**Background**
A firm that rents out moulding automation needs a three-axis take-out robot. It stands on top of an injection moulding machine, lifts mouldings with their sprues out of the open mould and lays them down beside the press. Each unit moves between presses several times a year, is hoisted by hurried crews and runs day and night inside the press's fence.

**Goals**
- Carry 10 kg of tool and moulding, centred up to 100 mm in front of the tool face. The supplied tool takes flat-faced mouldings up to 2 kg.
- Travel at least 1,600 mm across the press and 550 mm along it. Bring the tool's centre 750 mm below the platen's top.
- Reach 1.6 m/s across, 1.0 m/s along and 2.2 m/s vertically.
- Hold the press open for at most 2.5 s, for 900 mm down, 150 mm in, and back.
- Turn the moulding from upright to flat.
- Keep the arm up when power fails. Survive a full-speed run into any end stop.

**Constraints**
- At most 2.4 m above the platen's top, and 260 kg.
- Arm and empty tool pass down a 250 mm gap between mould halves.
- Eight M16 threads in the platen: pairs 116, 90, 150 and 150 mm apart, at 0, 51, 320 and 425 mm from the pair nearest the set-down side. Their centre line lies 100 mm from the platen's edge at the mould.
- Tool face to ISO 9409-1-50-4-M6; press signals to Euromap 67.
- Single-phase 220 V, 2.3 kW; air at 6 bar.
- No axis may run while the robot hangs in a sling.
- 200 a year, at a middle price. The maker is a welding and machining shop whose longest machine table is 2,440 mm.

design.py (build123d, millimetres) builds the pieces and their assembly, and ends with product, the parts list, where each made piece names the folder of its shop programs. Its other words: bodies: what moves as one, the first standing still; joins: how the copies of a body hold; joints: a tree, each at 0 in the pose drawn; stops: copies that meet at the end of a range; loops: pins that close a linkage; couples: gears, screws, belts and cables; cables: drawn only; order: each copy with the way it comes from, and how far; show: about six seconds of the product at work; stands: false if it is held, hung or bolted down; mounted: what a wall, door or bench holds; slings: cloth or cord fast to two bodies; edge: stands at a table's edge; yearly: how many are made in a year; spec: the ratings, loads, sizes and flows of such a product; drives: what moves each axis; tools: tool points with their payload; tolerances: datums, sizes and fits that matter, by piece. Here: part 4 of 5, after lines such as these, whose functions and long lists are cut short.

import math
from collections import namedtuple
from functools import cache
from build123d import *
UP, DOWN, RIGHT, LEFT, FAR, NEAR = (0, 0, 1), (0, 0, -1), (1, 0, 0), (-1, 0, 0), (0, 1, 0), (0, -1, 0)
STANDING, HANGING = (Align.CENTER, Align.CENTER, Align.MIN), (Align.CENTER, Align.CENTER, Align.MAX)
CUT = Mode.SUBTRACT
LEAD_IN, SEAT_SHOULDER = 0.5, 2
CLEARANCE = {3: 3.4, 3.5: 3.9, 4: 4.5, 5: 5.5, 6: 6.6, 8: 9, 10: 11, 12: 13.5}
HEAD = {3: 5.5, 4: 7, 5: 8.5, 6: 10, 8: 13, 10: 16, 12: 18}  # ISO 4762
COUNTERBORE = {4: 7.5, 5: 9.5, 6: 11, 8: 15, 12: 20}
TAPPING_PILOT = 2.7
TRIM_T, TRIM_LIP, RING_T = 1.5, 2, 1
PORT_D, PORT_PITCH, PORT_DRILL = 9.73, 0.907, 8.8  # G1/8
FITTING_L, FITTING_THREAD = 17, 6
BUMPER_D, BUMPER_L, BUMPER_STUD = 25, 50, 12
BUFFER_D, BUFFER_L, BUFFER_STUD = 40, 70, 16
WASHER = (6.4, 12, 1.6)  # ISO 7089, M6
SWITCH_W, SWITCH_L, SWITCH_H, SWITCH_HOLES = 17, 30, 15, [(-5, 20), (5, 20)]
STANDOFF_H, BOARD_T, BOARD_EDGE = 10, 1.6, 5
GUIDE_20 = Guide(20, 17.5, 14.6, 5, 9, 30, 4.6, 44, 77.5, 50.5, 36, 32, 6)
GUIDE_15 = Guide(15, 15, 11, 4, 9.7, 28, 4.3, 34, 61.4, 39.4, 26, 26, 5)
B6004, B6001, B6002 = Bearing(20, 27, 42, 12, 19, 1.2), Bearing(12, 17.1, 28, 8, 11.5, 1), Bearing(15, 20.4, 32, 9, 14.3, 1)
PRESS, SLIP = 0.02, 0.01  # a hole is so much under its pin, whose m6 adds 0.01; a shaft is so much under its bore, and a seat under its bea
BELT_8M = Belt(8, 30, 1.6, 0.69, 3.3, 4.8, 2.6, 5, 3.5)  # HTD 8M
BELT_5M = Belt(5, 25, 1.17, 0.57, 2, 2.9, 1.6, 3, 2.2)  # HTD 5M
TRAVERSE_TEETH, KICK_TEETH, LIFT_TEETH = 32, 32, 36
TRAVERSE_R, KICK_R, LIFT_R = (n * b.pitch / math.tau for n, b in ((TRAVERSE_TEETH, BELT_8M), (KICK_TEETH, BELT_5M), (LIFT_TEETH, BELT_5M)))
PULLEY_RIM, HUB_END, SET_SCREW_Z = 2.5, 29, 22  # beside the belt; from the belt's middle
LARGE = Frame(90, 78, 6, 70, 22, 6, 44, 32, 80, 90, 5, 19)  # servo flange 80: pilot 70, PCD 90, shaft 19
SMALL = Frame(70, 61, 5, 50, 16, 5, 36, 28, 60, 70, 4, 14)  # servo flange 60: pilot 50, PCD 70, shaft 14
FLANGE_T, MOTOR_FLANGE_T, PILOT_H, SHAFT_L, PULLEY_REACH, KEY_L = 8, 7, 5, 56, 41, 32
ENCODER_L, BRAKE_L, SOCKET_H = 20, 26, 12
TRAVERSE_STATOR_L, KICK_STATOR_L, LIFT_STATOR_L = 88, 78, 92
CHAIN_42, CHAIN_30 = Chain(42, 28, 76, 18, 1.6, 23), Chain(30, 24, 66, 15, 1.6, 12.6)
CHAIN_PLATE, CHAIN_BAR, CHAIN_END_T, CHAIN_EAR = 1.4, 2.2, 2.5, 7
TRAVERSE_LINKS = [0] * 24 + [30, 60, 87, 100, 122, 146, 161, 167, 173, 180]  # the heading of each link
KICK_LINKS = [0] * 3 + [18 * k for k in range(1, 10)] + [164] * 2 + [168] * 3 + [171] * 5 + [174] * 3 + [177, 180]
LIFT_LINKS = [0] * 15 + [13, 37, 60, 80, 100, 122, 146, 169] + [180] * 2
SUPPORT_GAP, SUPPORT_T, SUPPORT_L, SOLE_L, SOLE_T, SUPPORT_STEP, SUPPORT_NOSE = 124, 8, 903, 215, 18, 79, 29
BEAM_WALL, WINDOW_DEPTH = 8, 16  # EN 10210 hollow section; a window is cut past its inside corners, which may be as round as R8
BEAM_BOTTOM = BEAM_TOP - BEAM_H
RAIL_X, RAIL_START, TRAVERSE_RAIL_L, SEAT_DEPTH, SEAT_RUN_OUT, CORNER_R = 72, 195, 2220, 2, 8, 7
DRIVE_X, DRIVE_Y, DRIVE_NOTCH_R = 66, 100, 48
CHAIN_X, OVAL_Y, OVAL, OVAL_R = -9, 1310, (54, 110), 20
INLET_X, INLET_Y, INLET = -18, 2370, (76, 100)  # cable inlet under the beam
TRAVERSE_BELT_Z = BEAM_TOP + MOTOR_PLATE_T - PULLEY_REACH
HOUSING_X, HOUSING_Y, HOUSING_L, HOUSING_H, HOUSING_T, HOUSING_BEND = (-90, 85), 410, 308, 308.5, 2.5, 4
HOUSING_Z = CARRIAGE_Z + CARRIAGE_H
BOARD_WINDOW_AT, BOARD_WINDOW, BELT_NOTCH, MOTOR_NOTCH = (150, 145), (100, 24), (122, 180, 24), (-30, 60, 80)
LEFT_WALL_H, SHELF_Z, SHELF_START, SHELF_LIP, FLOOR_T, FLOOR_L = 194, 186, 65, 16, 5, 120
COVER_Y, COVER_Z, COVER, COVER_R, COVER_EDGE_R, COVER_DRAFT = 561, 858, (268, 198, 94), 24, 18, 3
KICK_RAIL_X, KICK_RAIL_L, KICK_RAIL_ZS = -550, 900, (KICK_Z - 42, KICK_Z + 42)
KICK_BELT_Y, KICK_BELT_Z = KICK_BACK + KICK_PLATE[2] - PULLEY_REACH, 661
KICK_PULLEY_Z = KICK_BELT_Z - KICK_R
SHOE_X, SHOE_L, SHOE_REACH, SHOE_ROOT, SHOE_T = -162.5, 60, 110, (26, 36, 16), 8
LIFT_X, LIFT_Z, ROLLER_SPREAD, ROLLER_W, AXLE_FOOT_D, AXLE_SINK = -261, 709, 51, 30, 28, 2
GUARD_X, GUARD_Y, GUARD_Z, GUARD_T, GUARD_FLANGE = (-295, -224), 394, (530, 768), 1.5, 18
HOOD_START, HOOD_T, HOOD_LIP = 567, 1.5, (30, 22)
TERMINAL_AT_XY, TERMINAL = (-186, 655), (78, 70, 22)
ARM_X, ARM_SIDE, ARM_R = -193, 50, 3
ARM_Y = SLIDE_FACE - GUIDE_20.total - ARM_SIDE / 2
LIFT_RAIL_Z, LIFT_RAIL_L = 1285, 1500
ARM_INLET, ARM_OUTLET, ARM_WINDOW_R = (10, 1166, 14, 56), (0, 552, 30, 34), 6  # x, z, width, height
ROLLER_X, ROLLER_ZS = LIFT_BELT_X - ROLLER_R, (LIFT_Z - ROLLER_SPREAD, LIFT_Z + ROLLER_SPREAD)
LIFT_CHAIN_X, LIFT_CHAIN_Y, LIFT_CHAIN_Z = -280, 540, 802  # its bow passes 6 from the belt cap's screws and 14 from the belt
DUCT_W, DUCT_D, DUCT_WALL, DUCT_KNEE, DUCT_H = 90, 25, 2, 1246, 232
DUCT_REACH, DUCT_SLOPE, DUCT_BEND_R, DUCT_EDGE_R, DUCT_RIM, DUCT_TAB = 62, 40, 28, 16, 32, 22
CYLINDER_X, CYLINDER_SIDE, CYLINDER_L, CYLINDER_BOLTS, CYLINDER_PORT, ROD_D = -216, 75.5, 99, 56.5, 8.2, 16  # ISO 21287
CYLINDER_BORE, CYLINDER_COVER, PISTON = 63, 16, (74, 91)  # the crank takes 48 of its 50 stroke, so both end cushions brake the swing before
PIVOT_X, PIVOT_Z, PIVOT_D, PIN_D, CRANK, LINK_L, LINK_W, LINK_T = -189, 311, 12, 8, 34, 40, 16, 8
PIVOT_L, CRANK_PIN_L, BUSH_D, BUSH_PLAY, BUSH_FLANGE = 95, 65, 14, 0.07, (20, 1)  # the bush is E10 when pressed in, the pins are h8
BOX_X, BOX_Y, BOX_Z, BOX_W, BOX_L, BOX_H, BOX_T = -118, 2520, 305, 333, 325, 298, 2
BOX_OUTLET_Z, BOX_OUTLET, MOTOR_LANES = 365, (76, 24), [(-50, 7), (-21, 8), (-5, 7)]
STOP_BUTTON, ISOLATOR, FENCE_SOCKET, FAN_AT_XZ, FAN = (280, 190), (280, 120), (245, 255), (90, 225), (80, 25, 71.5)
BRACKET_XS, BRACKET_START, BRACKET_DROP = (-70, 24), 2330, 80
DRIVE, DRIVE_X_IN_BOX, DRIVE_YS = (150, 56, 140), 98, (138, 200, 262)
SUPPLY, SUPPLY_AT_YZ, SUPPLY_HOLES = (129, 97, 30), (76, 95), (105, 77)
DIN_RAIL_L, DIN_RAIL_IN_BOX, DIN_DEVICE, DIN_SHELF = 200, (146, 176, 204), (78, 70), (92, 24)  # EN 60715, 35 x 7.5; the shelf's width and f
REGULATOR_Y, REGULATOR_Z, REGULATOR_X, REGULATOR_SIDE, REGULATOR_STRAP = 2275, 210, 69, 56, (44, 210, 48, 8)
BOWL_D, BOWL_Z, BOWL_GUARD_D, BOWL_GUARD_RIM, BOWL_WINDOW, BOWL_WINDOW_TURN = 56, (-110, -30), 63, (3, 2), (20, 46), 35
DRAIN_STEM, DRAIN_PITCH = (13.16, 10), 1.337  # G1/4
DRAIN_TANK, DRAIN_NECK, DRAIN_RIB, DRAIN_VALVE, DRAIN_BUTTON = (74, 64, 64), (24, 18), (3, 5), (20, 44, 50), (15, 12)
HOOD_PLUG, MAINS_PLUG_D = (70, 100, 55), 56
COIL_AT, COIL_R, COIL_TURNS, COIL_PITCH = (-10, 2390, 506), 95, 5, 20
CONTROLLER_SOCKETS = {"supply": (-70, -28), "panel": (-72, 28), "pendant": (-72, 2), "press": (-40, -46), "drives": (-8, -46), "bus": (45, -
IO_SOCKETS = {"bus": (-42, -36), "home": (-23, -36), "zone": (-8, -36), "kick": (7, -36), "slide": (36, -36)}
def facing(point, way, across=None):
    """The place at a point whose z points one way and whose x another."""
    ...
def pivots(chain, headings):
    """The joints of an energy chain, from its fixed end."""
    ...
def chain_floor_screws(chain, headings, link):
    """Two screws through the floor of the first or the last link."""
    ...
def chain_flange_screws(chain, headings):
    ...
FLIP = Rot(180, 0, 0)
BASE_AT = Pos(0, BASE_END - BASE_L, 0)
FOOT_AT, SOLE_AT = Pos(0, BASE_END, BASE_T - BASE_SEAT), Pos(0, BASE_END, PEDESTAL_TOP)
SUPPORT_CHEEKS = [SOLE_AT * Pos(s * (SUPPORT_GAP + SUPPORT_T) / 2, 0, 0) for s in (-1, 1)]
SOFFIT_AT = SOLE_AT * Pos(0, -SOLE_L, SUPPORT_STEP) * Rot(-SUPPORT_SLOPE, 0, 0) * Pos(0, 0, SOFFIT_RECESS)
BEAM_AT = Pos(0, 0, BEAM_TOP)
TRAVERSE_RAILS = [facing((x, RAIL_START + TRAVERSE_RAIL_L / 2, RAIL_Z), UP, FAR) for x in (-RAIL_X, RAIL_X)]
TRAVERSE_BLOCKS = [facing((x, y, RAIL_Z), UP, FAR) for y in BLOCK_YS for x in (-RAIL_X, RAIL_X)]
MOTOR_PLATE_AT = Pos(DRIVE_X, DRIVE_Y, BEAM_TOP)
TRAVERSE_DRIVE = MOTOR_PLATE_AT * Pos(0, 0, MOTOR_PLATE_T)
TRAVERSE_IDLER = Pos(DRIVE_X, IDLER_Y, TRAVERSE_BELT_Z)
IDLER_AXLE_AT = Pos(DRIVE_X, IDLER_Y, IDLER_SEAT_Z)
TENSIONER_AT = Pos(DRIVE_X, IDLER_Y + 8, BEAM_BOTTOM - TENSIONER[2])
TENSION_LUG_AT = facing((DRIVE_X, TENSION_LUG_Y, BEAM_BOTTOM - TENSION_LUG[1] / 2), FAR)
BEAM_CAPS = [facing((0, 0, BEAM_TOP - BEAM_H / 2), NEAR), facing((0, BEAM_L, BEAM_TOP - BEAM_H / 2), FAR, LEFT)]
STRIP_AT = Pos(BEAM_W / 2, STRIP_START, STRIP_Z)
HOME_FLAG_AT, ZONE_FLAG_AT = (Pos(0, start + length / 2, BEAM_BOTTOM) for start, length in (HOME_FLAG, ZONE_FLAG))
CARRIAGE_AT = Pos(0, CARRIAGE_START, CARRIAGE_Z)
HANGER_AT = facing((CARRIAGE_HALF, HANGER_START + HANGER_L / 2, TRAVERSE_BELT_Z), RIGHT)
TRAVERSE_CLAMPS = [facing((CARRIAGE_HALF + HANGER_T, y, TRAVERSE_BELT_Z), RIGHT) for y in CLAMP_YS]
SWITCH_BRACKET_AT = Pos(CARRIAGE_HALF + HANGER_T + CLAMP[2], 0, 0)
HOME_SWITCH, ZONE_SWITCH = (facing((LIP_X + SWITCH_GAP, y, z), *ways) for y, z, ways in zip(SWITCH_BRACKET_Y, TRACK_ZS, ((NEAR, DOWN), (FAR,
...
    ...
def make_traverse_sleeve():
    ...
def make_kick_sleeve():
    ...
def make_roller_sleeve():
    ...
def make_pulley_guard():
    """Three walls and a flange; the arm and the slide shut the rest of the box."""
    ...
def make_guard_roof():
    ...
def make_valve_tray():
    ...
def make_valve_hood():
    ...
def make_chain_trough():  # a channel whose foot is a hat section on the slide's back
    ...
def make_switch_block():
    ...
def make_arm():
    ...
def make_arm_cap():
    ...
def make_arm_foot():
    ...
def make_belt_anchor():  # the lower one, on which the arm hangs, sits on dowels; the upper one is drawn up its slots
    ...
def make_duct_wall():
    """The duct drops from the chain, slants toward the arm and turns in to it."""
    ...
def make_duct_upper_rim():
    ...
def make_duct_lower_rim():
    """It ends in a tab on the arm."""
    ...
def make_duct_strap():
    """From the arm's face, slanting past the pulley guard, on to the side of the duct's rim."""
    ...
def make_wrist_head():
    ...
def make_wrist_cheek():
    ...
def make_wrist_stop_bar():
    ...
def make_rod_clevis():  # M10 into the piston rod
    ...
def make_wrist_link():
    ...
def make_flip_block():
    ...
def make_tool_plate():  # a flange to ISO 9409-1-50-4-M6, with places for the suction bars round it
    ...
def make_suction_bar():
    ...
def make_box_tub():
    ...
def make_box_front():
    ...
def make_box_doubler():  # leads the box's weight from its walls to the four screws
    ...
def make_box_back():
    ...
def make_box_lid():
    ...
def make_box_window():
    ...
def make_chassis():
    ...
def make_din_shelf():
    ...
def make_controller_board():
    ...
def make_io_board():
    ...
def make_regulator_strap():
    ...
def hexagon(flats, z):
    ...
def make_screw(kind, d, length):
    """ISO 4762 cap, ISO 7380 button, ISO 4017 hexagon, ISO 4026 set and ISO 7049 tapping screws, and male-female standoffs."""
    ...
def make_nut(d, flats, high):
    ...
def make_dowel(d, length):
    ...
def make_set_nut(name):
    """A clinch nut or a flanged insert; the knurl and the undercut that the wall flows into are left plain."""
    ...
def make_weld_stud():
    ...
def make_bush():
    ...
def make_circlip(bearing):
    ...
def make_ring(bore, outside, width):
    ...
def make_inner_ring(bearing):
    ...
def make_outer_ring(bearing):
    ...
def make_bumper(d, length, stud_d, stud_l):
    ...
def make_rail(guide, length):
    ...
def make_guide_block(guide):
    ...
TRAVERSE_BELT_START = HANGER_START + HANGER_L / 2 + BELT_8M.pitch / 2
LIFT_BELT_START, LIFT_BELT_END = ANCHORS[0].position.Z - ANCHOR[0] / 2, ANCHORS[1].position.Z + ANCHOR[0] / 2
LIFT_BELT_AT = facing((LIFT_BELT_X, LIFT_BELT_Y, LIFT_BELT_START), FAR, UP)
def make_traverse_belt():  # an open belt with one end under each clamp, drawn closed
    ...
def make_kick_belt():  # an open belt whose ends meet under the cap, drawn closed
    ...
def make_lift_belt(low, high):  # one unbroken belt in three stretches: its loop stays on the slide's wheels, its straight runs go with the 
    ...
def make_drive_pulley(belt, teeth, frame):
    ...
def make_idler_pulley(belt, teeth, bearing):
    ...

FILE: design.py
def make_energy_chain(chain, headings, flanged):
    """Side links, crossbars and both end brackets, as the chain lies."""
    pitch, high, half = chain.pitch, chain.high, chain.wide / 2
    joints = pivots(chain, headings)
    links = [Location(p, (0, 0, h)) for p, h in zip(joints, headings)]
    ends = links[:1] if flanged else [links[0], links[-1]]
    inside = half - chain.web - CHAIN_PLATE
    with BuildPart() as band:
        with BuildSketch(Plane.XY.offset(inside)):  # inner plates
            with Locations(*[at * Pos(pitch / 2, 0) for at in links]):
                Rectangle(pitch + 6, high - 2)
        extrude(amount=chain.web)
        with BuildSketch(Plane.XY.offset(inside + chain.web)):  # outer plates, each with a ring-shaped opening at its middle
            with Locations(*[at * Pos(pitch / 2, 0) for at in links]):
                SlotOverall(pitch - 1, high - 3)
                Circle(0.36 * high, mode=CUT)
                Circle(0.16 * high)
        extrude(amount=CHAIN_PLATE)
        mirror(about=Plane.XY)
        with BuildSketch():  # crossbars, and the floors of the end links
            with Locations(*[at * Pos(pitch / 2, s * (high - CHAIN_BAR) / 2) for at in links[1:None if flanged else -1] for s in (-1, 1)]):
                Rectangle(chain.bar, CHAIN_BAR)
            with Locations(*[at * Pos(pitch / 2, (CHAIN_END_T - high) / 2) for at in ends]):
                Rectangle(pitch - 4, CHAIN_END_T)
        extrude(amount=inside + chain.web, both=True)
        if flanged:
            with Locations(joints[-1]):
                block(-chain.neck, CHAIN_END_T - chain.neck, -high / 2 - 2, high / 2 + 2, -half - 2 * CHAIN_EAR, half + 2 * CHAIN_EAR)
                block(-chain.neck, 0, -high / 2, high / 2, -inside - chain.web, inside + chain.web)
                block(-chain.neck, 0, CHAIN_BAR - high / 2, high / 2 - CHAIN_BAR, -inside, inside, CUT)
        with Locations(*chain_floor_screws(chain, headings, 0), *(chain_flange_screws(chain, headings) if flanged else chain_floor_screws(chain, headings, -1))):
            disc(CLEARANCE[5], -CHAIN_END_T, 0, CUT)
    return band.part


# ================================================================ bought: servo motors and planetary reducers
def clipped_square(frame, side, z):
    """A square whose corners leave room for the reducer's flange screws."""
    with BuildSketch(Plane.XY.offset(z)) as shape:
        Rectangle(side, side)
        Circle(frame.bolts / math.sqrt(2) - HEAD[frame.screw] / 2 - 0.2, mode=Mode.INTERSECT)
    return shape.sketch


def make_reducer_case(frame):
    with BuildPart() as case:
        with BuildSketch():
            RectangleRounded(frame.flange, frame.flange, 5)
            with GridLocations(frame.bolts, frame.bolts, 2, 2):
                Circle(CLEARANCE[frame.screw] / 2, mode=CUT)
        extrude(amount=FLANGE_T)
        extrude(clipped_square(frame, frame.flange - 4, FLANGE_T), amount=frame.case - FLANGE_T)
        disc(frame.pilot - 0.03, -PILOT_H, 0)
        disc(frame.shaft + 8.1, -PILOT_H, frame.case, CUT)  # output bearings
        disc(frame.pilot - 6, 14, frame.case, CUT)  # ring gear
    return case.part


def make_reducer_adapter(frame):
    top = frame.case + frame.adapter
    with BuildPart() as adapter:
        extrude(clipped_square(frame, frame.flange - 4, frame.case), amount=12)
        extrude(clipped_square(frame, frame.motor, frame.case + 12), amount=frame.adapter - 12)
        disc(12.1, frame.case, top, CUT)  # input bearing
        disc(frame.motor_shaft + 28, frame.case + 3, top, CUT)
        disc(frame.pilot, top - 4, top, CUT)
        with PolarLocations(frame.circle / 2, 4, 45):
            disc(frame.motor_screw, top - 12, top, CUT)
        with Locations(facing((0, frame.motor_shaft / 2 + 4.5, top - 14), LEFT)):
            disc(9, 0, frame.flange, CUT)  # the key's way to the hub screw
    return adapter.part


def key_seat(frame):
    with BuildSketch(Plane(origin=(frame.key / 2 + 0.5 - frame.shaft / 2, 0, HUB_END - PULLEY_REACH - 2 - KEY_L / 2), x_dir=UP, z_dir=LEFT)) as seat:
        SlotOverall(KEY_L, frame.key)
    return seat.sketch


def make_reducer_output(frame):
    """Output shaft and planet carrier, with three planets."""
    with BuildPart() as output:
        disc(frame.shaft - SLIP, -SHAFT_L, 0)
        chamfer(output.edges().sort_by(Axis.Z)[0], LEAD_IN)
        disc(frame.shaft + 8, HUB_END - PULLEY_REACH, 15)
        disc(frame.pilot - 10, 14.1, 21)
        planet = (frame.pilot - 6 - 12) / 2
        with PolarLocations(6 + planet / 2, 3):
            disc(planet - 0.6, 21, frame.case - 2)
        extrude(key_seat(frame), amount=frame.key, mode=CUT)
    return output.part


def make_key(frame):
    with BuildPart() as key:
        extrude(key_seat(frame), amount=frame.key)
    return key.part


def make_reducer_input(frame):
    """Sun pinion and the slit hub that clamps the motor's shaft."""
    top = frame.case + frame.adapter
    with BuildPart() as hub:
        disc(12, 22, frame.case + 4)
        disc(frame.motor_shaft + 21, frame.case + 3.1, top - 6)
        disc(frame.motor_shaft, frame.case + 6, top, CUT)
        block(-0.75, 0.75, 0, frame.motor, frame.case + 6, top, CUT)
        with Locations(facing((-4, frame.motor_shaft / 2 + 4.5, top - 14), LEFT)):
            disc(COUNTERBORE[4], 0, 20, CUT)
            disc(CLEARANCE[4], -4, 0, CUT)
            disc(4, -24, 0, CUT)
    return hub.part


def fluted_square(frame, z):
    with BuildSketch(Plane.XY.offset(z)) as shape:
        Rectangle(frame.motor, frame.motor)
        Circle(frame.circle / 2 + 2, mode=Mode.INTERSECT)
        with PolarLocations(frame.circle / 2 + 2, 4, 45):
            Circle(HEAD[frame.motor_screw] / 2 + 3, mode=CUT)
    return shape.sketch


def make_motor_stator(frame, length):
    with BuildPart() as stator:
        extrude(clipped_square(frame, frame.motor, 0), amount=MOTOR_FLANGE_T)
        extrude(fluted_square(frame, MOTOR_FLANGE_T), amount=length - MOTOR_FLANGE_T)
        disc(frame.pilot - 0.03, -3, 0)
        block(-20, -4, -frame.motor / 2 - SOCKET_H, 0, length - 30, length - 8)  # power socket
        disc(frame.motor_shaft + 0.1, -3, length, CUT)  # bearings
        disc(frame.motor / 2 + 1, 14, length - 12, CUT)
        with PolarLocations(frame.circle / 2, 4, 45):
            disc(CLEARANCE[frame.motor_screw], 0, MOTOR_FLANGE_T, CUT)
    return stator.part


def make_motor_rotor(frame, length, brake=0):
    with BuildPart() as rotor:
        disc(frame.motor_shaft, 7 - frame.adapter, length + brake + 8)
        disc(frame.motor / 2, 14.1, length - 12.1)  # magnets
        disc(frame.motor / 2, length + brake + 6, length + brake + 8)  # code disc
        if brake:
            disc(frame.motor - 22, length + 2, length + 6)  # friction disc
    return rotor.part


def make_motor_brake(frame):
    with BuildPart() as brake:
        extrude(fluted_square(frame, 0), amount=BRAKE_L)
        disc(frame.motor - 20, 0, 6.2, CUT)
        disc(frame.motor_shaft + 4, 0, BRAKE_L, CUT)
    return brake.part


def make_motor_encoder(frame):
    with BuildPart() as cap:
        extrude(fluted_square(frame, 0), amount=ENCODER_L)
        chamfer(cap.edges().group_by(Axis.Z)[-1], 1.5)
        block(4, 18, -frame.motor / 2 - SOCKET_H, 0, 1, 15)  # encoder socket
        disc(frame.motor - 20, 0, ENCODER_L - 6, CUT)
    return cap.part


# ================================================================ bought: air
def make_cylinder_barrel():
    with BuildPart() as barrel:
        with BuildSketch():
            RectangleRounded(CYLINDER_SIDE, CYLINDER_SIDE, 6.5)
            with GridLocations(CYLINDER_BOLTS, CYLINDER_BOLTS, 2, 2):
                Circle(6.8 / 2, mode=CUT)
            with Locations(*[(-CYLINDER_SIDE / 2, p.position.Y - ARM_Y) for p in REED_SWITCHES]):
                Rectangle(10, 5, mode=CUT)
        extrude(amount=CYLINDER_L)
        disc(CYLINDER_BORE, CYLINDER_COVER, CYLINDER_L - CYLINDER_COVER, CUT)
        disc(ROD_D + 0.1, 0, CYLINDER_COVER, CUT)
        with Locations(*[CYLINDER_AT.inverse() * p for p in CYLINDER_PORTS]):
            disc(PORT_D, -7.5, 0, CUT)
            disc(4, -16, 0, CUT)
        with Locations((0, 14 - CYLINDER_SIDE / 2)):
            disc(3, CYLINDER_PORT, CYLINDER_L - CYLINDER_PORT, CUT)
    return barrel.part


def make_cylinder_rod():
    with BuildPart() as rod:
        disc(ROD_D, 0, PISTON[0])
        disc(CYLINDER_BORE - 0.1, *PISTON)
        disc(10, 0, 16, CUT)
        for s in (-1, 1):
            block(s * 6.5, s * ROD_D, -ROD_D, ROD_D, 0, 7, CUT)
    return rod.part


def make_reed_switch():
    with BuildPart() as switch:
        block(0, 5, -2.5, 2.5, -12, 12)
    return switch.part


def make_push_in_fitting():
    with BuildPart() as fitting:
        disc(PORT_D, -FITTING_THREAD, 0)
        extrude(hexagon(13, 0), amount=7)
        disc(12, 7, FITTING_L)
        disc(4, -FITTING_THREAD, FITTING_L, CUT)
        disc(6, 3, FITTING_L, CUT)
    return fitting.part


def make_port_plug():
    with BuildPart() as plug:
        disc(PORT_D, -FITTING_THREAD, 0)
        disc(14, 0, 3)
        extrude(hexagon(5, 3), amount=-5, mode=CUT)
    return plug.part


def make_cup_fitting():
    with BuildPart() as fitting:
        disc(PORT_D, -7.5, 0)
        extrude(hexagon(14, 0), amount=5)
        disc(8, 5, 12)
        disc(4, -7.5, 12, CUT)
    return fitting.part


def make_suction_cup():
    outside = [(6.4, 5), (6.4, 12), (18.4, 18.8), (18.4, 20.2), (11.2, 27), (20, 36)]
    with BuildPart() as cup:
        revolve(outline(outside + [(r - 2.4, z) for r, z in reversed(outside)], plane=Plane.XZ), Axis.Z)
    return cup.part


def make_valve_terminal():
    w, deep, high = TERMINAL
    with BuildPart() as terminal:
        Box(w, deep, high, align=STANDING)
        block(-w / 2, 20 - w / 2, -deep / 2, deep / 2, 0, 76)  # supply port and multipole plug
        for x in (-6, 12, 30):  # wrist valve, ejector, vacuum switch
            block(x - 8, x + 8, 3 - deep / 2, deep / 2 - 3, high, 58)
        block(-36, -20, -deep / 2 - 12, deep / 2 + 12, 0, 3)
        clearance_holes(TERMINAL_AT, "terminal")
    return terminal.part


def make_regulator_body():
    with BuildPart() as body:
        with BuildSketch():
            RectangleRounded(REGULATOR_SIDE, REGULATOR_SIDE, 6)
        extrude(amount=30, both=True)
        with Locations(facing((REGULATOR_SIDE / 2, 0, 5), RIGHT)):
            disc(12, 0, 4)
            disc(40, 4, 20)  # gauge
        with Locations(*[facing((0, s * REGULATOR_SIDE / 2, 5), (0, s, 0)) for s in (-1, 1)]):
            disc(17, 0, 14)  # push-in ports
            disc(8, 2, 14, CUT)
        disc(30, 20, 30, CUT)
        disc(46, -30, -20, CUT)
        tapped_holes(REGULATOR_AT, "regulator", past=2)
    return body.part


def make_regulator_knob():
    with BuildPart() as knob:
        disc(30, 20, 30)
        disc(42, 30, 48)
        with BuildSketch(Plane.XY.offset(48)):
            Circle(23)
            with PolarLocations(24, 12):
                Circle(2.5, mode=CUT)
        extrude(amount=52)
    return knob.part


def make_regulator_bowl():
    with BuildPart() as bowl:
        disc(BOWL_D, BOWL_Z[0], BOWL_Z[1] - BOWL_GUARD_RIM[1])
        fillet(bowl.edges().sort_by(Axis.Z)[0], 8)
        disc(BOWL_D - 2 * BOWL_GUARD_RIM[0], BOWL_Z[1] - BOWL_GUARD_RIM[1], BOWL_Z[1])
        disc(46, BOWL_Z[1], -20)
        disc(40, BOWL_Z[0] + 8, -20, CUT)
        disc(DRAIN_STEM[0], BOWL_Z[0] - DRAIN_STEM[1], BOWL_Z[0])
    return bowl.part


def make_bowl_guard():
    """A sleeve with four windows that show the level; the bowl's shoulder clamps its rim to the body."""
    with BuildPart() as guard:
        disc(BOWL_GUARD_D, *BOWL_Z)
        chamfer(guard.edges().sort_by(Axis.Z)[0], 2)
        disc(BOWL_D, BOWL_Z[0], BOWL_Z[1] - BOWL_GUARD_RIM[1], CUT)
        disc(BOWL_D - 2 * BOWL_GUARD_RIM[0], *BOWL_Z, CUT)
        for turn in (BOWL_WINDOW_TURN, BOWL_WINDOW_TURN + 90):
            with BuildSketch(Plane.XZ.rotated((0, 0, turn))):
                with Locations((0, sum(BOWL_Z) / 2 + 8)):
                    RectangleRounded(*BOWL_WINDOW, 3)
            extrude(amount=BOWL_GUARD_D, both=True, mode=CUT)
    return guard.part


def make_condensate_drain():
    """A ribbed float chamber that hangs on the bowl's stem, with its valve and test button at one side."""
    (w, deep, high), top = DRAIN_TANK, -DRAIN_NECK[1]
    with BuildPart() as drain:
        with BuildSketch(Plane.XY.offset(top)):
            RectangleRounded(w, deep, 6)
        extrude(amount=-high)
        with BuildSketch(Plane.XY.offset(top)):
            with GridLocations(w / 5, 1, 5, 1):
                Rectangle(DRAIN_RIB[0], deep - 4)
            with GridLocations(1, deep / 3, 1, 3):
                Rectangle(w - 4, DRAIN_RIB[0])
        extrude(amount=DRAIN_RIB[1])
        disc(DRAIN_NECK[0], top, 0)
        with BuildSketch(Plane.XY.offset(top - high)):
            window(-w / 2 - DRAIN_VALVE[0], 0, -DRAIN_VALVE[1] / 2, DRAIN_VALVE[1] / 2, 6, Mode.ADD)
        extrude(amount=DRAIN_VALVE[2])
        with Locations(facing((-(w + DRAIN_VALVE[0]) / 2, 0, top - high + DRAIN_BUTTON[0]), NEAR)):
            disc(DRAIN_BUTTON[0], 0, DRAIN_VALVE[1] / 2 + DRAIN_BUTTON[1])
        disc(DRAIN_STEM[0], -DRAIN_STEM[1] - 2, 0, CUT)
    return drain.part


# ================================================================ bought: electrics
def make_proximity_switch():
    with BuildPart() as switch:
        block(-SWITCH_W / 2, SWITCH_W / 2, 0, SWITCH_L, 0, SWITCH_H)
        with Locations(*SWITCH_HOLES):
            disc(3.2, 0, SWITCH_H, CUT)
    return switch.part


def make_servo_drive():
    length, w, high = DRIVE
    with BuildPart() as drive:
        Box(length, w, high, align=STANDING)
        Box(length + 24, w, 3, align=STANDING)
        with Locations((0, w / 2 - 6, 50)):
            with Locations(*[(0, 0, 10 * k) for k in range(-3, 4)]):
                Box(length, 12, 6, mode=CUT)  # cooling fins
        block(-65, 40, -8, 8, high, high + 10)  # mains, motor and resistor plugs
        block(length / 2, length / 2 + 10, -20, 20, 50, 130)  # encoder and control plugs
        clearance_holes(DRIVES[0], "servo drives")
    return drive.part


def make_footed_unit(w, high):
    """Line filter or braking resistor."""
    with BuildPart() as unit:
        Box(w, 50, high, align=STANDING)
        Box(w, 74, 3, align=STANDING)
        clearance_holes(FILTER_AT, "filter and resistor")
    return unit.part


def make_power_supply():
    length, w, high = SUPPLY
    with BuildPart() as supply:
        Box(length, w, high, align=STANDING)
        block(length / 2 - 17, length / 2, -w / 2, w / 2, 16, high, CUT)  # terminals
        with GridLocations(*SUPPLY_HOLES, 2, 2):
            disc(3, 0, 4, CUT)
    return supply.part


def make_din_rail():
    half = [(13.5, 0), (13.5, 6.5), (17.5, 6.5), (17.5, 7.5), (12.5, 7.5), (12.5, 1)]
    with BuildPart() as rail:
        extrude(outline(half + [(-y, z) for y, z in reversed(half)], plane=Plane.YZ), amount=DIN_RAIL_L / 2, both=True)
        clearance_holes(DIN_RAIL_AT, "din rail")
    return rail.part


def make_din_device(w):
    high, deep = DIN_DEVICE
    with BuildPart() as device:
        block(-w / 2, w / 2, -high / 2, high / 2, -3, deep - 16)
        block(-w / 2, w / 2, -22.5, 22.5, 0, deep)
        block(-w, w, -17.55, 17.55, -1.05, 0, CUT)
        block(-w, w, -16.8, 16.8, -3, 0, CUT)  # catches behind the rail's lips
    return device.part


def make_fan():
    side, deep, holes = FAN
    with BuildPart() as fan:
        with BuildSketch():
            RectangleRounded(side, side, 4)
            Circle(side / 2 - 2, mode=CUT)
            Circle(16)
            with PolarLocations(27, 7):
                Rectangle(24, 3)
            with GridLocations(holes, holes, 2, 2):
                Circle(TAPPING_PILOT / 2, mode=CUT)
        extrude(amount=deep)
    return fan.part


def make_panel_part(thread, behind, steps, bore=0):
    """A part for one round panel hole: its barrel, and its head as steps of (diameter, height)."""
    with BuildPart() as part:
        disc(thread, -behind, 0)
        z = 0
        for d, high in steps:
            disc(d, z, z + high)
            z += high
        chamfer(part.edges().sort_by(Axis.Z)[-1], 1)
        if bore:
            disc(bore, -behind, z, CUT)
    return part.part


def make_grommet():
    with BuildPart() as grommet:
        for grow, z, high in ((0, -BOX_T, BOX_T + SUPPORT_T), (4, SUPPORT_T, 2), (4, -BOX_T, -2)):
            with BuildSketch(Plane.XY.offset(z)):
                RectangleRounded(BOX_OUTLET[0] + grow, BOX_OUTLET[1] + grow, 5 + grow / 2)
            extrude(amount=high)
        for lane, d in MOTOR_LANES:
            with Locations((lane - INLET_X, 0)):
                disc(d, -2 * SUPPORT_T, 2 * SUPPORT_T, CUT)
    return grommet.part


def make_edge_trim(w, h, r, t):
    with BuildPart() as trim:
        for grow, z, high in ((0, -t, t), (TRIM_LIP, 0, TRIM_T), (TRIM_LIP, -t, -TRIM_T)):
            with BuildSketch(Plane.XY.offset(z)):
                RectangleRounded(w + 2 * grow, h + 2 * grow, r + grow)
                RectangleRounded(w - 2 * TRIM_T, h - 2 * TRIM_T, r - TRIM_T, mode=CUT)
            extrude(amount=high)
    return trim.part


def make_ring_terminal():
    with BuildPart() as lug:
        disc(10, 0, 1)
        block(-2.5, 2.5, 0, 16, 0, 1)
        block(-2.5, 2.5, 8, 16, 0, 5)
        disc(5.3, 0, 1, CUT)
    return lug.part


def make_hood_plug():
    w, length, high = HOOD_PLUG
    with BuildPart() as plug:
        Box(w, length, high, align=STANDING)
        fillet(plug.edges(), 5)
        with Locations(facing((0, length / 2, high / 2), FAR)):
            disc(28, 0, 22)
            disc(15, 4, 22, CUT)
    return plug.part


def make_mains_plug():  # IEC 60309, 16 A
    return make_panel_part(44, 36, [(MAINS_PLUG_D, 70), (34, 25)])


def make_motor_plug():
    with BuildPart() as plug:
        Box(13, 13, 32, align=STANDING)
        block(-2, 2, -8.5, 0, 8, 24)  # latch
    return plug.part


# ================================================================ assembly
def both_ends(wheels, width, bearing):
    return [at * Pos(0, 0, z) for at in wheels for z in (-width / 2, width / 2 - bearing.width)]


def screwed(*size):
    return [(at, make_screw(*size)) for at in screw_places(*size)]


def dowel_places(d, length):
    return [at * Pos(0, 0, out - length) for _, *size, out, _, places in DOWELS.values() if size == [d, length] for at in places]


if __name__ == "__main__":
    assembly = Compound(children=[
        BASE_AT * make_base_plate(),  # Base plate-1
        FOOT_AT * make_pedestal(),  # Pedestal-1
        SOLE_AT * make_support_sole(),  # Support sole-1
        *[at * make_support_cheek() for at in SUPPORT_CHEEKS],  # Support cheek
        SOFFIT_AT * make_support_soffit(),  # Support soffit-1
        SOLE_AT * Pos(0, 0, SOLE_T) * make_support_back(),  # Support back-1
        *[Pos(x, BRACKET_START, BEAM_BOTTOM) * make_box_gusset() for x in BRACKET_XS],  # Box gusset
        BOX_PLATE_AT * make_box_plate(),  # Box plate-1
        BEAM_AT * make_traverse_beam(),  # Traverse beam-1
        TENSION_LUG_AT * make_tension_lug(),  # Tension lug-1
        TENSIONER_AT * make_tensioner(),  # Tensioner-1
        MOTOR_PLATE_AT * make_motor_plate(),  # Motor plate-1
        *[at * make_beam_cap() for at in BEAM_CAPS],  # Beam cap
        STRIP_AT * make_flag_strip(),  # Flag strip-1
        HOME_FLAG_AT * make_home_flag(),  # Home flag-1
        ZONE_FLAG_AT * make_zone_flag(),  # Zone flag-1
        *[at * make_stop_block() for at in STOP_BLOCKS],  # Stop block
        *[at * make_bumper(BUMPER_D, BUMPER_L, 6, BUMPER_STUD) for at in BUMPERS],  # Bumper
        *[at * make_buffer_block() for at in BUFFER_BLOCKS],  # Buffer block
        *[at * BUFFER_SEAT * make_bumper(BUFFER_D, BUFFER_L, 8, BUFFER_STUD) for at in BUFFER_BLOCKS],  # Buffer
        *[at * make_rail(GUIDE_20, TRAVERSE_RAIL_L) for at in TRAVERSE_RAILS],  # Traverse rail
        *[at * make_guide_block(GUIDE_20) for at in TRAVERSE_BLOCKS],  # Traverse block
        TRAVERSE_DRIVE * make_reducer_case(LARGE),  # Traverse reducer-1
        TRAVERSE_DRIVE * make_reducer_adapter(LARGE),  # Traverse adapter-1
        TRAVERSE_DRIVE * make_reducer_output(LARGE),  # Traverse output-1
        TRAVERSE_DRIVE * make_reducer_input(LARGE),  # Traverse input-1
        TRAVERSE_MOTOR * make_motor_stator(LARGE, TRAVERSE_STATOR_L),  # Traverse stator-1
        TRAVERSE_MOTOR * make_motor_rotor(LARGE, TRAVERSE_STATOR_L),  # Traverse rotor-1
        TRAVERSE_MOTOR * Pos(0, 0, TRAVERSE_STATOR_L) * make_motor_encoder(LARGE),  # Traverse encoder-1
        TRAVERSE_DRIVE * make_key(LARGE),  # Traverse key-1
        TRAVERSE_DRIVE * ON_SHAFT * make_drive_pulley(BELT_8M, TRAVERSE_TEETH, LARGE),  # Traverse pulley-1
        TRAVERSE_IDLER * make_idler_pulley(BELT_8M, TRAVERSE_TEETH, B6004),  # Traverse idler-1
        IDLER_AXLE_AT * make_idler_axle(),  # Idler axle-1
        TRAVERSE_IDLER * make_traverse_sleeve(),  # Traverse sleeve-1
        *[at * make_inner_ring(B6004) for at in both_ends([TRAVERSE_IDLER], IDLER_W, B6004)],  # Inner ring 6004
        *[at * make_outer_ring(B6004) for at in both_ends([TRAVERSE_IDLER], IDLER_W, B6004)],  # Outer ring 6004
        TRAVERSE_IDLER * Pos(0, 0, IDLER_W / 2) * make_circlip(B6004),  # Idler circlip-1
        facing((DRIVE_X + TRAVERSE_R, TRAVERSE_BELT_START, TRAVERSE_BELT_Z), UP, FAR) * make_traverse_belt(),  # Traverse belt-1
        TRAVERSE_CHAIN_AT * make_energy_chain(CHAIN_42, TRAVERSE_LINKS, True),  # Traverse chain-1
        *[at * make_motor_plug() for at in MOTOR_PLUGS],  # Motor plug

        CARRIAGE_AT * make_carriage(),  # Carriage-1
        HANGER_AT * make_belt_hanger(),  # Belt hanger-1
        *[at * make_traverse_clamp() for at in TRAVERSE_CLAMPS],  # Traverse clamp
        SWITCH_BRACKET_AT * make_switch_bracket(),  # Switch bracket-1
        *[at * make_proximity_switch() for at in (HOME_SWITCH, ZONE_SWITCH, KICK_SWITCH, ARM_UP_SWITCH)],  # Proximity switch
        DOG_AT * make_traverse_dog(),  # Traverse dog-1
        HOUSING_AT * make_housing(),  # Housing-1
        HOUSING_AT * Pos(HOUSING_X[0], 0, 0) * make_housing_side(),  # Housing side-1
        HOUSING_AT * make_housing_floor(),  # Housing floor-1
        HOUSING_AT * Pos(0, SHELF_START, SHELF_Z) * make_housing_shelf(),  # Housing shelf-1
        *[at * make_lid_bar() for at in LID_BARS],  # Lid bar
        HOUSING_AT * make_housing_lid(),  # Housing lid-1
        *[at * make_cover_bracket() for at in COVER_BRACKETS],  # Cover bracket
        COVER_AT * make_cover(),  # Cover-1
        IO_BOARD_AT * make_io_board(),  # IO board-1
        KICK_AT * make_kick_beam(),  # Kick beam-1
        *[at * make_kick_cap() for at in KICK_CAPS],  # Kick cap
        *[at * make_rail(GUIDE_15, KICK_RAIL_L) for at in KICK_RAILS],  # Kick rail
        *[at * make_guide_block(GUIDE_15) for at in KICK_BLOCKS],  # Kick block
        KICK_PLATE_AT * make_kick_motor_plate(),  # Kick motor plate-1
        KICK_DRIVE * make_reducer_case(SMALL),  # Kick reducer-1
        KICK_DRIVE * make_reducer_adapter(SMALL),  # Kick adapter-1
        KICK_DRIVE * make_reducer_output(SMALL),  # Kick output-1
        KICK_DRIVE * make_reducer_input(SMALL),  # Kick input-1
        KICK_MOTOR * make_motor_stator(SMALL, KICK_STATOR_L),  # Kick stator-1
        KICK_MOTOR * make_motor_rotor(SMALL, KICK_STATOR_L),  # Kick rotor-1
        KICK_MOTOR * Pos(0, 0, KICK_STATOR_L) * make_motor_encoder(SMALL),  # Kick encoder-1
        KICK_DRIVE * make_key(SMALL),  # Kick key-1
        KICK_DRIVE * ON_SHAFT * make_drive_pulley(BELT_5M, KICK_TEETH, SMALL),  # Kick pulley-1
        KICK_IDLER * make_idler_pulley(BELT_5M, KICK_TEETH, B6001),  # Kick idler-1
        *[at * make_inner_ring(B6001) for at in both_ends([KICK_IDLER], KICK_IDLER_W, B6001)],  # Inner ring 6001
        *[at * make_outer_ring(B6001) for at in both_ends([KICK_IDLER], KICK_IDLER_W, B6001)],  # Outer ring 6001

        *[KICK_IDLER * side * Pos(0, 0, -KICK_IDLER_W / 2) * make_idler_spacer() for side in (Location(), FLIP)],  # Idler spacer
        KICK_IDLER * make_kick_sleeve(),  # Kick sleeve-1
        facing((SHOE_X, KICK_BELT_Y, KICK_BELT_Z), NEAR, LEFT) * make_kick_belt(),  # Kick belt-1
        TRAY_AT * make_chain_tray(),  # Chain tray-1
        KICK_CHAIN_AT * make_energy_chain(CHAIN_30, KICK_LINKS, True),  # Kick chain-1

        SLIDE_AT * make_slide_plate(),  # Slide plate-1
        SHOE_AT * make_belt_shoe(),  # Belt shoe-1
        *[at * make_belt_cap() for at in BELT_CAPS],  # Belt cap
        LIFT_DRIVE * make_reducer_case(LARGE),  # Lift reducer-1
        LIFT_DRIVE * make_reducer_adapter(LARGE),  # Lift adapter-1
        LIFT_DRIVE * make_reducer_output(LARGE),  # Lift output-1
        LIFT_DRIVE * make_reducer_input(LARGE),  # Lift input-1
        LIFT_MOTOR * make_motor_stator(LARGE, LIFT_STATOR_L),  # Lift stator-1
        LIFT_MOTOR * make_motor_rotor(LARGE, LIFT_STATOR_L, BRAKE_L),  # Lift rotor-1
        LIFT_MOTOR * Pos(0, 0, LIFT_STATOR_L) * make_motor_brake(LARGE),  # Lift brake-1
        LIFT_MOTOR * Pos(0, 0, LIFT_STATOR_L + BRAKE_L) * make_motor_encoder(LARGE),  # Lift encoder-1
        LIFT_DRIVE * make_key(LARGE),  # Lift key-1
        LIFT_DRIVE * ON_SHAFT * make_drive_pulley(BELT_5M, LIFT_TEETH, LARGE),  # Lift pulley-1
        *[at * make_roller_axle() for at in ROLLER_AXLES],  # Roller axle
        *[at * make_roller() for at in ROLLERS],  # Roller
        *[at * make_roller_sleeve() for at in ROLLERS],  # Roller sleeve
        *[at * make_inner_ring(B6002) for at in both_ends(ROLLERS, ROLLER_W, B6002)],  # Inner ring 6002
        *[at * make_outer_ring(B6002) for at in both_ends(ROLLERS, ROLLER_W, B6002)],  # Outer ring 6002
        *[at * Pos(0, 0, ROLLER_W / 2) * make_circlip(B6002) for at in ROLLERS],  # Roller circlip
        *[at * make_guide_block(GUIDE_20) for at in LIFT_BLOCKS],  # Lift block
        GUARD_AT * make_pulley_guard(),  # Pulley guard-1
        Pos(GUARD_X[0], GUARD_Y, GUARD_Z[1]) * make_guard_roof(),  # Guard roof-1
        VALVE_BOX_AT * make_valve_tray(),  # Valve tray-1
        VALVE_BOX_AT * Pos(0, 0, HOOD_T) * make_valve_hood(),  # Valve hood-1
        SWITCH_BLOCK_AT * make_switch_block(),  # Switch block-1
        TROUGH_AT * make_chain_trough(),  # Chain trough-1
        TERMINAL_AT * make_valve_terminal(),  # Valve terminal-1
        LIFT_CHAIN_AT * make_energy_chain(CHAIN_42, LIFT_LINKS, False),  # Lift chain-1

        ARM_AT * make_arm(),  # Arm-1
        LIFT_RAIL * make_rail(GUIDE_20, LIFT_RAIL_L),  # Lift rail-1
        ARM_CAP_AT * make_arm_cap(),  # Arm cap-1
        ARM_FOOT_AT * make_arm_foot(),  # Arm foot-1
        *[at * make_belt_anchor() for at in ANCHORS],  # Belt anchor
        LIFT_BELT_AT * make_lift_belt(ROLLER_ZS[1], LIFT_BELT_END),  # Lift belt-1
        LIFT_BELT_AT * make_lift_belt(*ROLLER_ZS),  # Lift belt loop-1
        LIFT_BELT_AT * make_lift_belt(LIFT_BELT_START, ROLLER_ZS[0]),  # Lift belt tail-1
        DUCT_AT * make_duct_wall(),  # Duct wall-1
        DUCT_AT * make_duct_upper_rim(),  # Duct upper rim-1
        DUCT_AT * make_duct_lower_rim(),  # Duct lower rim-1
        STRAP_AT * make_duct_strap(),  # Duct strap-1
        CYLINDER_AT * make_cylinder_barrel(),  # Wrist cylinder-1
        CLEVIS_AT * make_cylinder_rod(),  # Piston rod-1
        *[at * make_reed_switch() for at in REED_SWITCHES],  # Reed switch
        *[at * make_push_in_fitting() for at in (*CYLINDER_PORTS, *BAR_PORTS[:3])],  # Tube fitting
        WRIST_HEAD_AT * make_wrist_head(),  # Wrist head-1
        *[at * make_wrist_cheek() for at in WRIST_CHEEKS],  # Wrist cheek
        *[at * make_bush() for at in BUSHES],  # Bush
        STOP_BAR_PLACE * make_wrist_stop_bar(),  # Wrist stop bar-1
        CLEVIS_AT * make_rod_clevis(),  # Rod clevis-1
        LINK_AT * make_wrist_link(),  # Wrist link-1
        PIVOT_AT * make_flip_block(),  # Flip block-1
        PIVOT_AT * facing((0, -PIVOT_L / 2, 0), FAR) * make_dowel(PIVOT_D, PIVOT_L),  # Pivot pin-1
        facing(CRANK_PIN - (0, CRANK_PIN_L / 2, 0), FAR) * make_dowel(PIN_D, CRANK_PIN_L),  # Crank pin-1
        TOOL_PLATE_AT * make_tool_plate(),  # Tool plate-1
        *[at * make_suction_bar() for at in BARS],  # Suction bar
        BAR_PORTS[3] * make_port_plug(),  # Port plug-1
        *[at * make_cup_fitting() for at in CUPS],  # Cup fitting
        *[at * make_suction_cup() for at in CUPS],  # Suction cup

        BOX_AT * make_box_tub(),  # Box tub-1
        BOX_AT * make_box_front(),  # Box front-1
        BOX_AT * make_box_doubler(),  # Box doubler-1
        BOX_AT * make_box_back(),  # Box back-1
        BOX_AT * make_box_lid(),  # Box lid-1
        BOX_AT * make_box_window(),  # Box window-1
        BOX_AT * make_chassis(),  # Chassis-1
        CONTROLLER_AT * make_controller_board(),  # Controller board-1
        DRIVES[0] * make_servo_drive(),  # Kick amplifier-1
        DRIVES[1] * make_servo_drive(),  # Lift amplifier-1
        DRIVES[2] * make_servo_drive(),  # Traverse amplifier-1
        FILTER_AT * make_footed_unit(44, 40),  # Line filter-1
        RESISTOR_AT * make_footed_unit(30, 165),  # Braking resistor-1
        SUPPLY_AT * make_power_supply(),  # Power supply-1
        DIN_SHELF_AT * make_din_shelf(),  # DIN shelf-1
        DIN_RAIL_AT * make_din_rail(),  # DIN rail-1
        BREAKER_AT * make_din_device(36),  # Breaker-1
        *[at * make_din_device(45) for at in CONTACTORS],  # Contactor
        SAFETY_RELAY_AT * make_din_device(67.5),  # Safety relay-1
        FAN_AT * make_fan(),  # Fan-1
        facing((INLET_X, BOX_Y, BOX_OUTLET_Z), NEAR) * make_grommet(),  # Grommet-1
        Pos(INLET_X, INLET_Y, BEAM_BOTTOM + BEAM_WALL) * make_edge_trim(*INLET, CORNER_R, BEAM_WALL),  # Beam grommet-1
        HOUSING_AT * facing((HOUSING_X[1], *BOARD_WINDOW_AT), RIGHT) * make_edge_trim(*BOARD_WINDOW, 3, HOUSING_T),  # Housing grommet-1
        *[at * make_ring_terminal() for at in EARTH_RINGS],  # Earth terminal
        LID_STUD * make_weld_stud(),  # Earth stud-1
        *[at * make_panel_part(8, 22, [(11, 3), (8, 4)]) for at in LAMP_PLACES],  # Lamp
        *[at * BEHIND_PANEL * make_nut(8, 11, 3) for at in LAMP_PLACES],  # Lamp nut
        BUZZER_AT * make_panel_part(22, 40, [(30, 8), (22, 4)]),  # Buzzer-1
        FUSE_AT * make_panel_part(22, 40, [(30, 6), (18, 12)]),  # Fuse holder-1
        PENDANT_AT * make_panel_part(22, 20, [(30, 4), (24, 14)]),  # Pendant socket-1
        *[at * BEHIND_PANEL * make_nut(22, 27, 5) for at in (BUZZER_AT, FUSE_AT, PENDANT_AT, STOP_BUTTON_AT, ISOLATOR_AT)],  # Panel nut
        STOP_BUTTON_AT * make_panel_part(22, 44, [(30, 14), (40, 14)]),  # Stop button-1
        ISOLATOR_AT * make_panel_part(22, 44, [(48, 8), (30, 20)]),  # Isolator-1
        *[at * make_panel_part(16, 14, [(22, 4), (19, 16), (15, 22)]) for at in (*SOCKETS, FENCE_SOCKET_AT)],  # Signal connector
        *[at * BEHIND_PANEL * make_nut(16, 20, 4) for at in (*SOCKETS, FENCE_SOCKET_AT)],  # Connector nut
        *[at * make_panel_part(25, 10, [(33, 6), (29, 22)], 13) for at in GLANDS],  # Cable gland
        *[at * BEHIND_PANEL * make_nut(25, 32, 6) for at in GLANDS],  # Gland nut
        PRESS_PLUG_AT * make_hood_plug(),  # Press plug-1
        MAINS_PLUG_AT * make_mains_plug(),  # Mains plug-1
        REGULATOR_STRAP_AT * make_regulator_strap(),  # Regulator strap-1
        REGULATOR_AT * make_regulator_body(),  # Regulator-1
        REGULATOR_AT * make_regulator_knob(),  # Regulator knob-1
        REGULATOR_AT * make_regulator_bowl(),  # Regulator bowl-1
        REGULATOR_AT * make_bowl_guard(),  # Bowl guard-1
        DRAIN_AT * make_condensate_drain(),  # Condensate drain-1

        *[at * make_nut(5, 8, 4.7) for at in NUTS_M5],  # Nut M5
        JACK_NUT * make_nut(6, 10, 5.2),  # Nut M6-1
        *[at * make_nut(8, 13, 6.8) for at in STOP_NUTS],  # Nut M8
        *[at * make_ring(*WASHER) for at in WASHERS],  # Washer M6
        *[at * make_dowel(8, 20) for at in dowel_places(8, 20)],  # Dowel
        *[at * make_dowel(10, 30) for at in dowel_places(10, 30)],  # Dowel 10x30
        *[at * make_dowel(6, 14) for at in dowel_places(6, 14)],  # Dowel 6x14
        *[seat.at * make_set_nut("Clinch nut M3") for seat in NUT_SEATS["Clinch nut M3"]],  # Clinch nut M3
        *[seat.at * make_set_nut("Clinch nut M4") for seat in NUT_SEATS["Clinch nut M4"]],  # Clinch nut M4
        *[seat.at * make_set_nut("Insert M3") for seat in NUT_SEATS["Insert M3"]],  # Insert M3
        *[at * screw for at, screw in screwed("Button", 3, 5)],  # Button screw M3x5
        *[at * screw for at, screw in screwed("Button", 3, 6)],  # Button screw M3x6
        *[at * screw for at, screw in screwed("Button", 3, 12)],  # Button screw M3x12
        *[at * screw for at, screw in screwed("Button", 3, 16)],  # Button screw M3x16
        *[at * screw for at, screw in screwed("Button", 4, 6)],  # Button screw M4x6
        *[at * screw for at, screw in screwed("Button", 4, 8)],  # Button screw M4x8
        *[at * screw for at, screw in screwed("Button", 4, 10)],  # Button screw M4x10
        *[at * screw for at, screw in screwed("Button", 5, 10)],  # Button screw M5x10
        *[at * screw for at, screw in screwed("Button", 5, 12)],  # Button screw M5x12
        *[at * screw for at, screw in screwed("Button", 5, 16)],  # Button screw M5x16
        *[at * screw for at, screw in screwed("Button", 8, 16)],  # Button screw M8x16
        *[at * screw for at, screw in screwed("Cap", 3, 20)],  # Cap screw M3x20
        *[at * screw for at, screw in screwed("Cap", 3, 40)],  # Cap screw M3x40
        *[at * screw for at, screw in screwed("Cap", 4, 12)],  # Cap screw M4x12
        *[at * screw for at, screw in screwed("Cap", 4, 16)],  # Cap screw M4x16
        *[at * screw for at, screw in screwed("Cap", 4, 20)],  # Cap screw M4x20
        *[at * screw for at, screw in screwed("Cap", 4, 35)],  # Cap screw M4x35
        *[at * screw for at, screw in screwed("Cap", 5, 12)],  # Cap screw M5x12
        *[at * screw for at, screw in screwed("Cap", 5, 16)],  # Cap screw M5x16
        *[at * screw for at, screw in screwed("Cap", 5, 20)],  # Cap screw M5x20
        *[at * screw for at, screw in screwed("Cap", 6, 14)],  # Cap screw M6x14
        *[at * screw for at, screw in screwed("Cap", 6, 16)],  # Cap screw M6x16
        *[at * screw for at, screw in screwed("Cap", 6, 20)],  # Cap screw M6x20
        *[at * screw for at, screw in screwed("Cap", 6, 25)],  # Cap screw M6x25
        *[at * screw for at, screw in screwed("Cap", 6, 30)],  # Cap screw M6x30
        *[at * screw for at, screw in screwed("Cap", 6, 35)],  # Cap screw M6x35
        *[at * screw for at, screw in screwed("Cap", 6, 40)],  # Cap screw M6x40
        *[at * screw for at, screw in screwed("Cap", 6, 130)],  # Cap screw M6x130
        *[at * screw for at, screw in screwed("Cap", 8, 12)],  # Cap screw M8x12
        *[at * screw for at, screw in screwed("Cap", 8, 16)],  # Cap screw M8x16
        *[at * screw for at, screw in screwed("Cap", 8, 25)],  # Cap screw M8x25
        *[at * screw for at, screw in screwed("Cap", 8, 30)],  # Cap screw M8x30
        *[at * screw for at, screw in screwed("Cap", 8, 55)],  # Cap screw M8x55
        *[at * screw for at, screw in screwed("Cap", 8, 60)],  # Cap screw M8x60
        *[at * screw for at, screw in screwed("Cap", 8, 65)],  # Cap screw M8x65
        *[at * screw for at, screw in screwed("Cap", 10, 35)],  # Cap screw M10x35
        *[at * screw for at, screw in screwed("Cap", 12, 35)],  # Cap screw M12x35
        *[at * screw for at, screw in screwed("Hex", 6, 50)],  # Hex screw M6x50
        *[at * screw for at, screw in screwed("Hex", 8, 25)],  # Hex screw M8x25
        *[at * screw for at, screw in screwed("Hex", 8, 45)],  # Hex screw M8x45
        *[at * screw for at, screw in screwed("Set", 5, 6)],  # Set screw M5x6
        *[at * screw for at, screw in screwed("Set", 5, 8)],  # Set screw M5x8
        *[at * screw for at, screw in screwed("Set", 6, 20)],  # Set screw M6x20
        *[at * screw for at, screw in screwed("Standoff", 3, 5)],  # Standoff M3
        *[at * screw for at, screw in screwed("Standoff", 4, 5)],  # Standoff M4
        *[at * screw for at, screw in screwed("Tapping", 3.5, 9.5)],  # Tapping screw 3.5x9.5
    ])


# ================================================================ cables and tubes
def cable(d, finish, *legs, sweep=4.5):
    """A cable along corner points; a leg is a body and its points. Each corner is rounded over `sweep` diameters at most."""
    corners = [(body, Vector(p)) for body, *points in legs for p in points]
    ways = [(b[1] - a[1]).normalized() for a, b in zip(corners, corners[1:])]
    corners = corners[:1] + [c for c, a, b in zip(corners[1:], ways, ways[1:]) if (a - b).length > 0.001] + corners[-1:]
    runs = [b[1] - a[1] for a, b in zip(corners, corners[1:])]
    room = [run.length / (1 if k in (0, len(runs) - 1) else 2) for k, run in enumerate(runs)]
    ways = [run.normalized() for run in runs]
    through = [(*corners[0], ways[0])]
    for k, (body, corner) in enumerate(corners[1:-1]):
        reach = min(sweep * d, room[k], room[k + 1])
        through += [(body, corner - ways[k] * reach, ways[k]), (body, corner + ways[k + 1] * reach, ways[k + 1])]
    through.append((*corners[-1], ways[-1]))
    through = through[:1] + [b for a, b in zip(through, through[1:]) if (b[1] - a[1]).length > 0.01]
    return {"d": d, "finish": finish, "through": [[body, [round(v, 2) for v in p], [round(v, 3) for v in way]] for body, p, way in through]}


def in_chain(at, chain, headings, axis, lane):
    """The way through an energy chain, in the lane that lies at this x or y."""
    middle = [(at * Pos(p)).position for p in pivots(chain, headings)]
    return [p + Vector(axis) * (lane - p.dot(Vector(axis))) for p in middle]


def socket(board, sockets, name, lift):
    """From a socket on a board straight out of it."""
    return [(board * Pos(*sockets[name], z)).position for z in (BOARD_T, lift)]


def controller(name, lift=28):
    return socket(CONTROLLER_AT, CONTROLLER_SOCKETS, name, lift)


def io_socket(name):
    """From the window in the housing's wall, under the I/O board, to one of its sockets."""
    seat, out = socket(IO_BOARD_AT, IO_SOCKETS, name, 34)
    return [(out.X, out.Y, WINDOW_Z), out, seat]


def io_y(name):
    return COVER_Y + IO_SOCKETS[name][0]


def into_beam(lane):
    return [(lane, INLET_Y + 50, BOX_OUTLET_Z), (lane, INLET_Y - 30, FLOOR_Z)]


def to_carriage(lane):
    """Along the beam's floor, up through the oval hole and round the traverse chain."""
    chain = in_chain(TRAVERSE_CHAIN_AT, CHAIN_42, TRAVERSE_LINKS, RIGHT, lane)
    return ("frame", *into_beam(lane), (lane, OVAL_Y + 80, FLOOR_Z), (lane, OVAL_Y - 40, chain[0].Z)), ("carriage", *chain, (lane, HOUSING_Y + 105, CHAIN_ENTRY_Z))


def to_slide(lane, x=-70, z=CHAIN_ENTRY_Z):
    """Down behind the kick beam, along the tray and round the kick chain."""
    chain = in_chain(KICK_CHAIN_AT, CHAIN_30, KICK_LINKS, FAR, lane)
    return ("carriage", (x, lane, z), (x, lane, chain[0].Z), *chain[:8]), ("slide", *chain[8:])


def motor_lead(drive, lane):
    """From an amplifier's top plug to the box's outlet."""
    y = DRIVES[drive].position.Y
    return "frame", (lane, y, PLUG_Z), (lane, y, PLUG_Z + 28), (lane, BOX_Y + 36, PLUG_Z + 28), (lane, BOX_Y + 36, BOX_OUTLET_Z)


def signal_lead(k, lane):
    """From a connector on the box's side, in a loop under the box, toward the beam's inlet."""
    x, y, z = SOCKETS[k].position
    low = 288 - 7 * k
    return "frame", (x + 42, y, z), (x + 88, y, z), (x + 70, y - 40, low), (170, 2480, low), (150, 2370, low + 25), (50, 2360, low + 25), (lane, 2470, low), (lane, 2470, 335)


def to_motor_plug(plug, lane):
    """Along the beam to its free end, and up through the slot to a flying plug."""
    at = MOTOR_PLUGS[plug].position
    return "frame", *into_beam(lane), (lane, 260, FLOOR_Z), (at.X, 120, FLOOR_Z), (at.X, at.Y, FLOOR_Z), at + (0, 0, 16)


def motor_tail(plug, x, z):
    at, end = MOTOR_PLUGS[plug].position, (TRAVERSE_MOTOR * Pos(x, -LARGE.motor / 2 - SOCKET_H, z)).position
    return "frame", at + (0, 0, 16), at + (0, 0, 70), (end.X, at.Y, end.Z), end


def to_wrist(lane, turn_y, out_x, out_y, out_z):
    """Up the lift chain, down the duct, through the hollow arm and out at its foot."""
    chain = in_chain(LIFT_CHAIN_AT, CHAIN_42, LIFT_LINKS, RIGHT, lane)
    slope = math.tan(math.radians(DUCT_SLOPE))
    x, y, z = ARM_X + ARM_INLET[0], DUCT_Y + DUCT_D / 2, ARM_INLET[1] + 0.9 * (lane - LIFT_CHAIN_X)
    return (("slide", (lane, LIFT_CHAIN_Y + 44, 778), (lane, LIFT_CHAIN_Y, 778)),
            ("arm", *chain[:-1], (lane, y, z + (x - lane) * slope), (x, y, z), (x, turn_y, z), (x, turn_y, 900), (out_x, out_y, 700), (out_x, out_y, out_z)))


def from_terminal(x):
    return "slide", (x, TERMINAL_Y, 780), (x, TERMINAL_Y - 22, 780)


def from_switch(at):
    """Straight out of a switch's rear end."""
    return [(at * Pos(0, y, SWITCH_H / 2)).position for y in (SWITCH_L, 2 * SWITCH_L)]


def through_cheek(name, y):
    """In by the slot in the carriage's cheek and up through the housing's floor."""
    return (120, y, 555), (40, y, 555), (40, y, 740), (40, io_y(name), WINDOW_Z), *io_socket(name)


FLOOR_Z, PLUG_Z, WINDOW_Z = BEAM_BOTTOM + BEAM_WALL + 6, BOX_Z + DECK_Z + DRIVE[2] + 10, HOUSING_Z + BOARD_WINDOW_AT[1]
TERMINAL_X, TERMINAL_Y = TERMINAL_AT_XY[0] - TERMINAL[0] / 2, TERMINAL_AT_XY[1] - TERMINAL[1] / 2
KICK_PLUG_Z, LIFT_PLUG_Z = KICK_PULLEY_Z + SMALL.motor / 2 + SOCKET_H, LIFT_Z + LARGE.motor / 2 + SOCKET_H
DIN_LEFT, DIN_RIGHT = (DIN_RAIL_AT.position.X + s * DIN_DEVICE[0] / 2 for s in (-1, 1))
COIL = [Vector(COIL_AT) + Vector(math.sqrt(2) * (COIL_R - k), 0, COIL_PITCH * k / 4).rotate(Axis.Z, 90 * k - 20) for k in range(4 * COIL_TURNS)]
BLACK, GREY, CREAM, BLUE, EARTH = "black rubber", "#77756f plastic", "#d9d2b4 plastic", "#3d6fb4 plastic", "#8fb32a plastic"

# Supply rails
#   220 V AC, 16 A: mains plug > isolator > breaker > line filter > two contactors in series > the three amplifiers
#   earth: its own stud in the box > studs on chassis, lid and frame; each motor and its reducer by the fourth core of its lead
#   24 V DC, 4.5 A: line filter > fuse 4 A > power supply > controller board > safety relay, and > bus cable > I/O board; 3.3 V from a converter on each board
#   brake: power supply > the third poles of both contactors > the lift amplifier's brake output; it falls in whenever a contactor drops
#   DC link: the three amplifiers share it, and with it the lift amplifier's chopper and resistor (100 J at a traverse stop, 90 W over a cycle)
#   air, 6 bar: filter regulator > tube 8 > valve terminal on the slide
# Drivers and inputs
#   traverse motor 4.2 A, 12.6 A peak, and its encoder: traverse amplifier; lead 7 (4 x 1 mm2) and lead 6 inside the beam
#   kick motor 2.6 A, 7.8 A peak, and its encoder: kick amplifier; lead 7 and lead 6 through the traverse chain
#   lift motor 5.7 A, 17 A peak, brake 24 V 0.4 A, and encoder: lift amplifier with its brake output and resistor; lead 8 (4 x 1 + 2 x 0.5 mm2) and lead 6 through two chains
#   amplifiers: CANopen from the controller board; lamps, buzzer, fan, pendant and press signals (Euromap 67): controller board
#   home, zone and kick switches: I/O board; arm-up switch, two reed switches, vacuum switch, wrist valve and ejector: valve terminal > slide cable > I/O board
# Safety, wired past both processors
#   in, two channels each: the box's stop button, the pendant's stop button and enabling switch, the press's emergency stop (ZA1-ZC1, ZA2-ZC2),
#     the press's guards (ZA3-ZC3, ZA4-ZC4) and the fence's gate; the contactors' mirror contacts are read before each start
#   start: 24 V from a high-side output of the controller board, which the safety relay heeds only while its stop and guard inputs allow
#   out: the robot's emergency stop to the press (A1-C1, A2-C2) and a quick stop at once; after 0.5 s safe torque off at all amplifiers, and both contactors
#   mould area free (A3-C3), without which the press cannot close: a fuse, two force-guided relays side by side that the arm-up and the zone switch
#     work through cores of their own, and the processor's relay, in series; the processor reads the two relays' break contacts back in every cycle
CABLES = [
    cable(7, BLACK, motor_lead(2, -50), to_motor_plug(0, -50)), cable(7, BLACK, motor_tail(0, -13, TRAVERSE_STATOR_L - 19)),
    cable(6, CREAM, signal_lead(3, -42), to_motor_plug(1, -42), sweep=7), cable(6, BLACK, motor_tail(1, 11, TRAVERSE_STATOR_L + 8)),
    cable(7, GREY, motor_lead(0, -5), *to_carriage(-5), ("carriage", (2, 733, CHAIN_ENTRY_Z), (2, 733, KICK_PLUG_Z))),
    cable(6, CREAM, signal_lead(0, 3), *to_carriage(3), ("carriage", (26, 760, CHAIN_ENTRY_Z), (26, 760, KICK_PLUG_Z)), sweep=7),
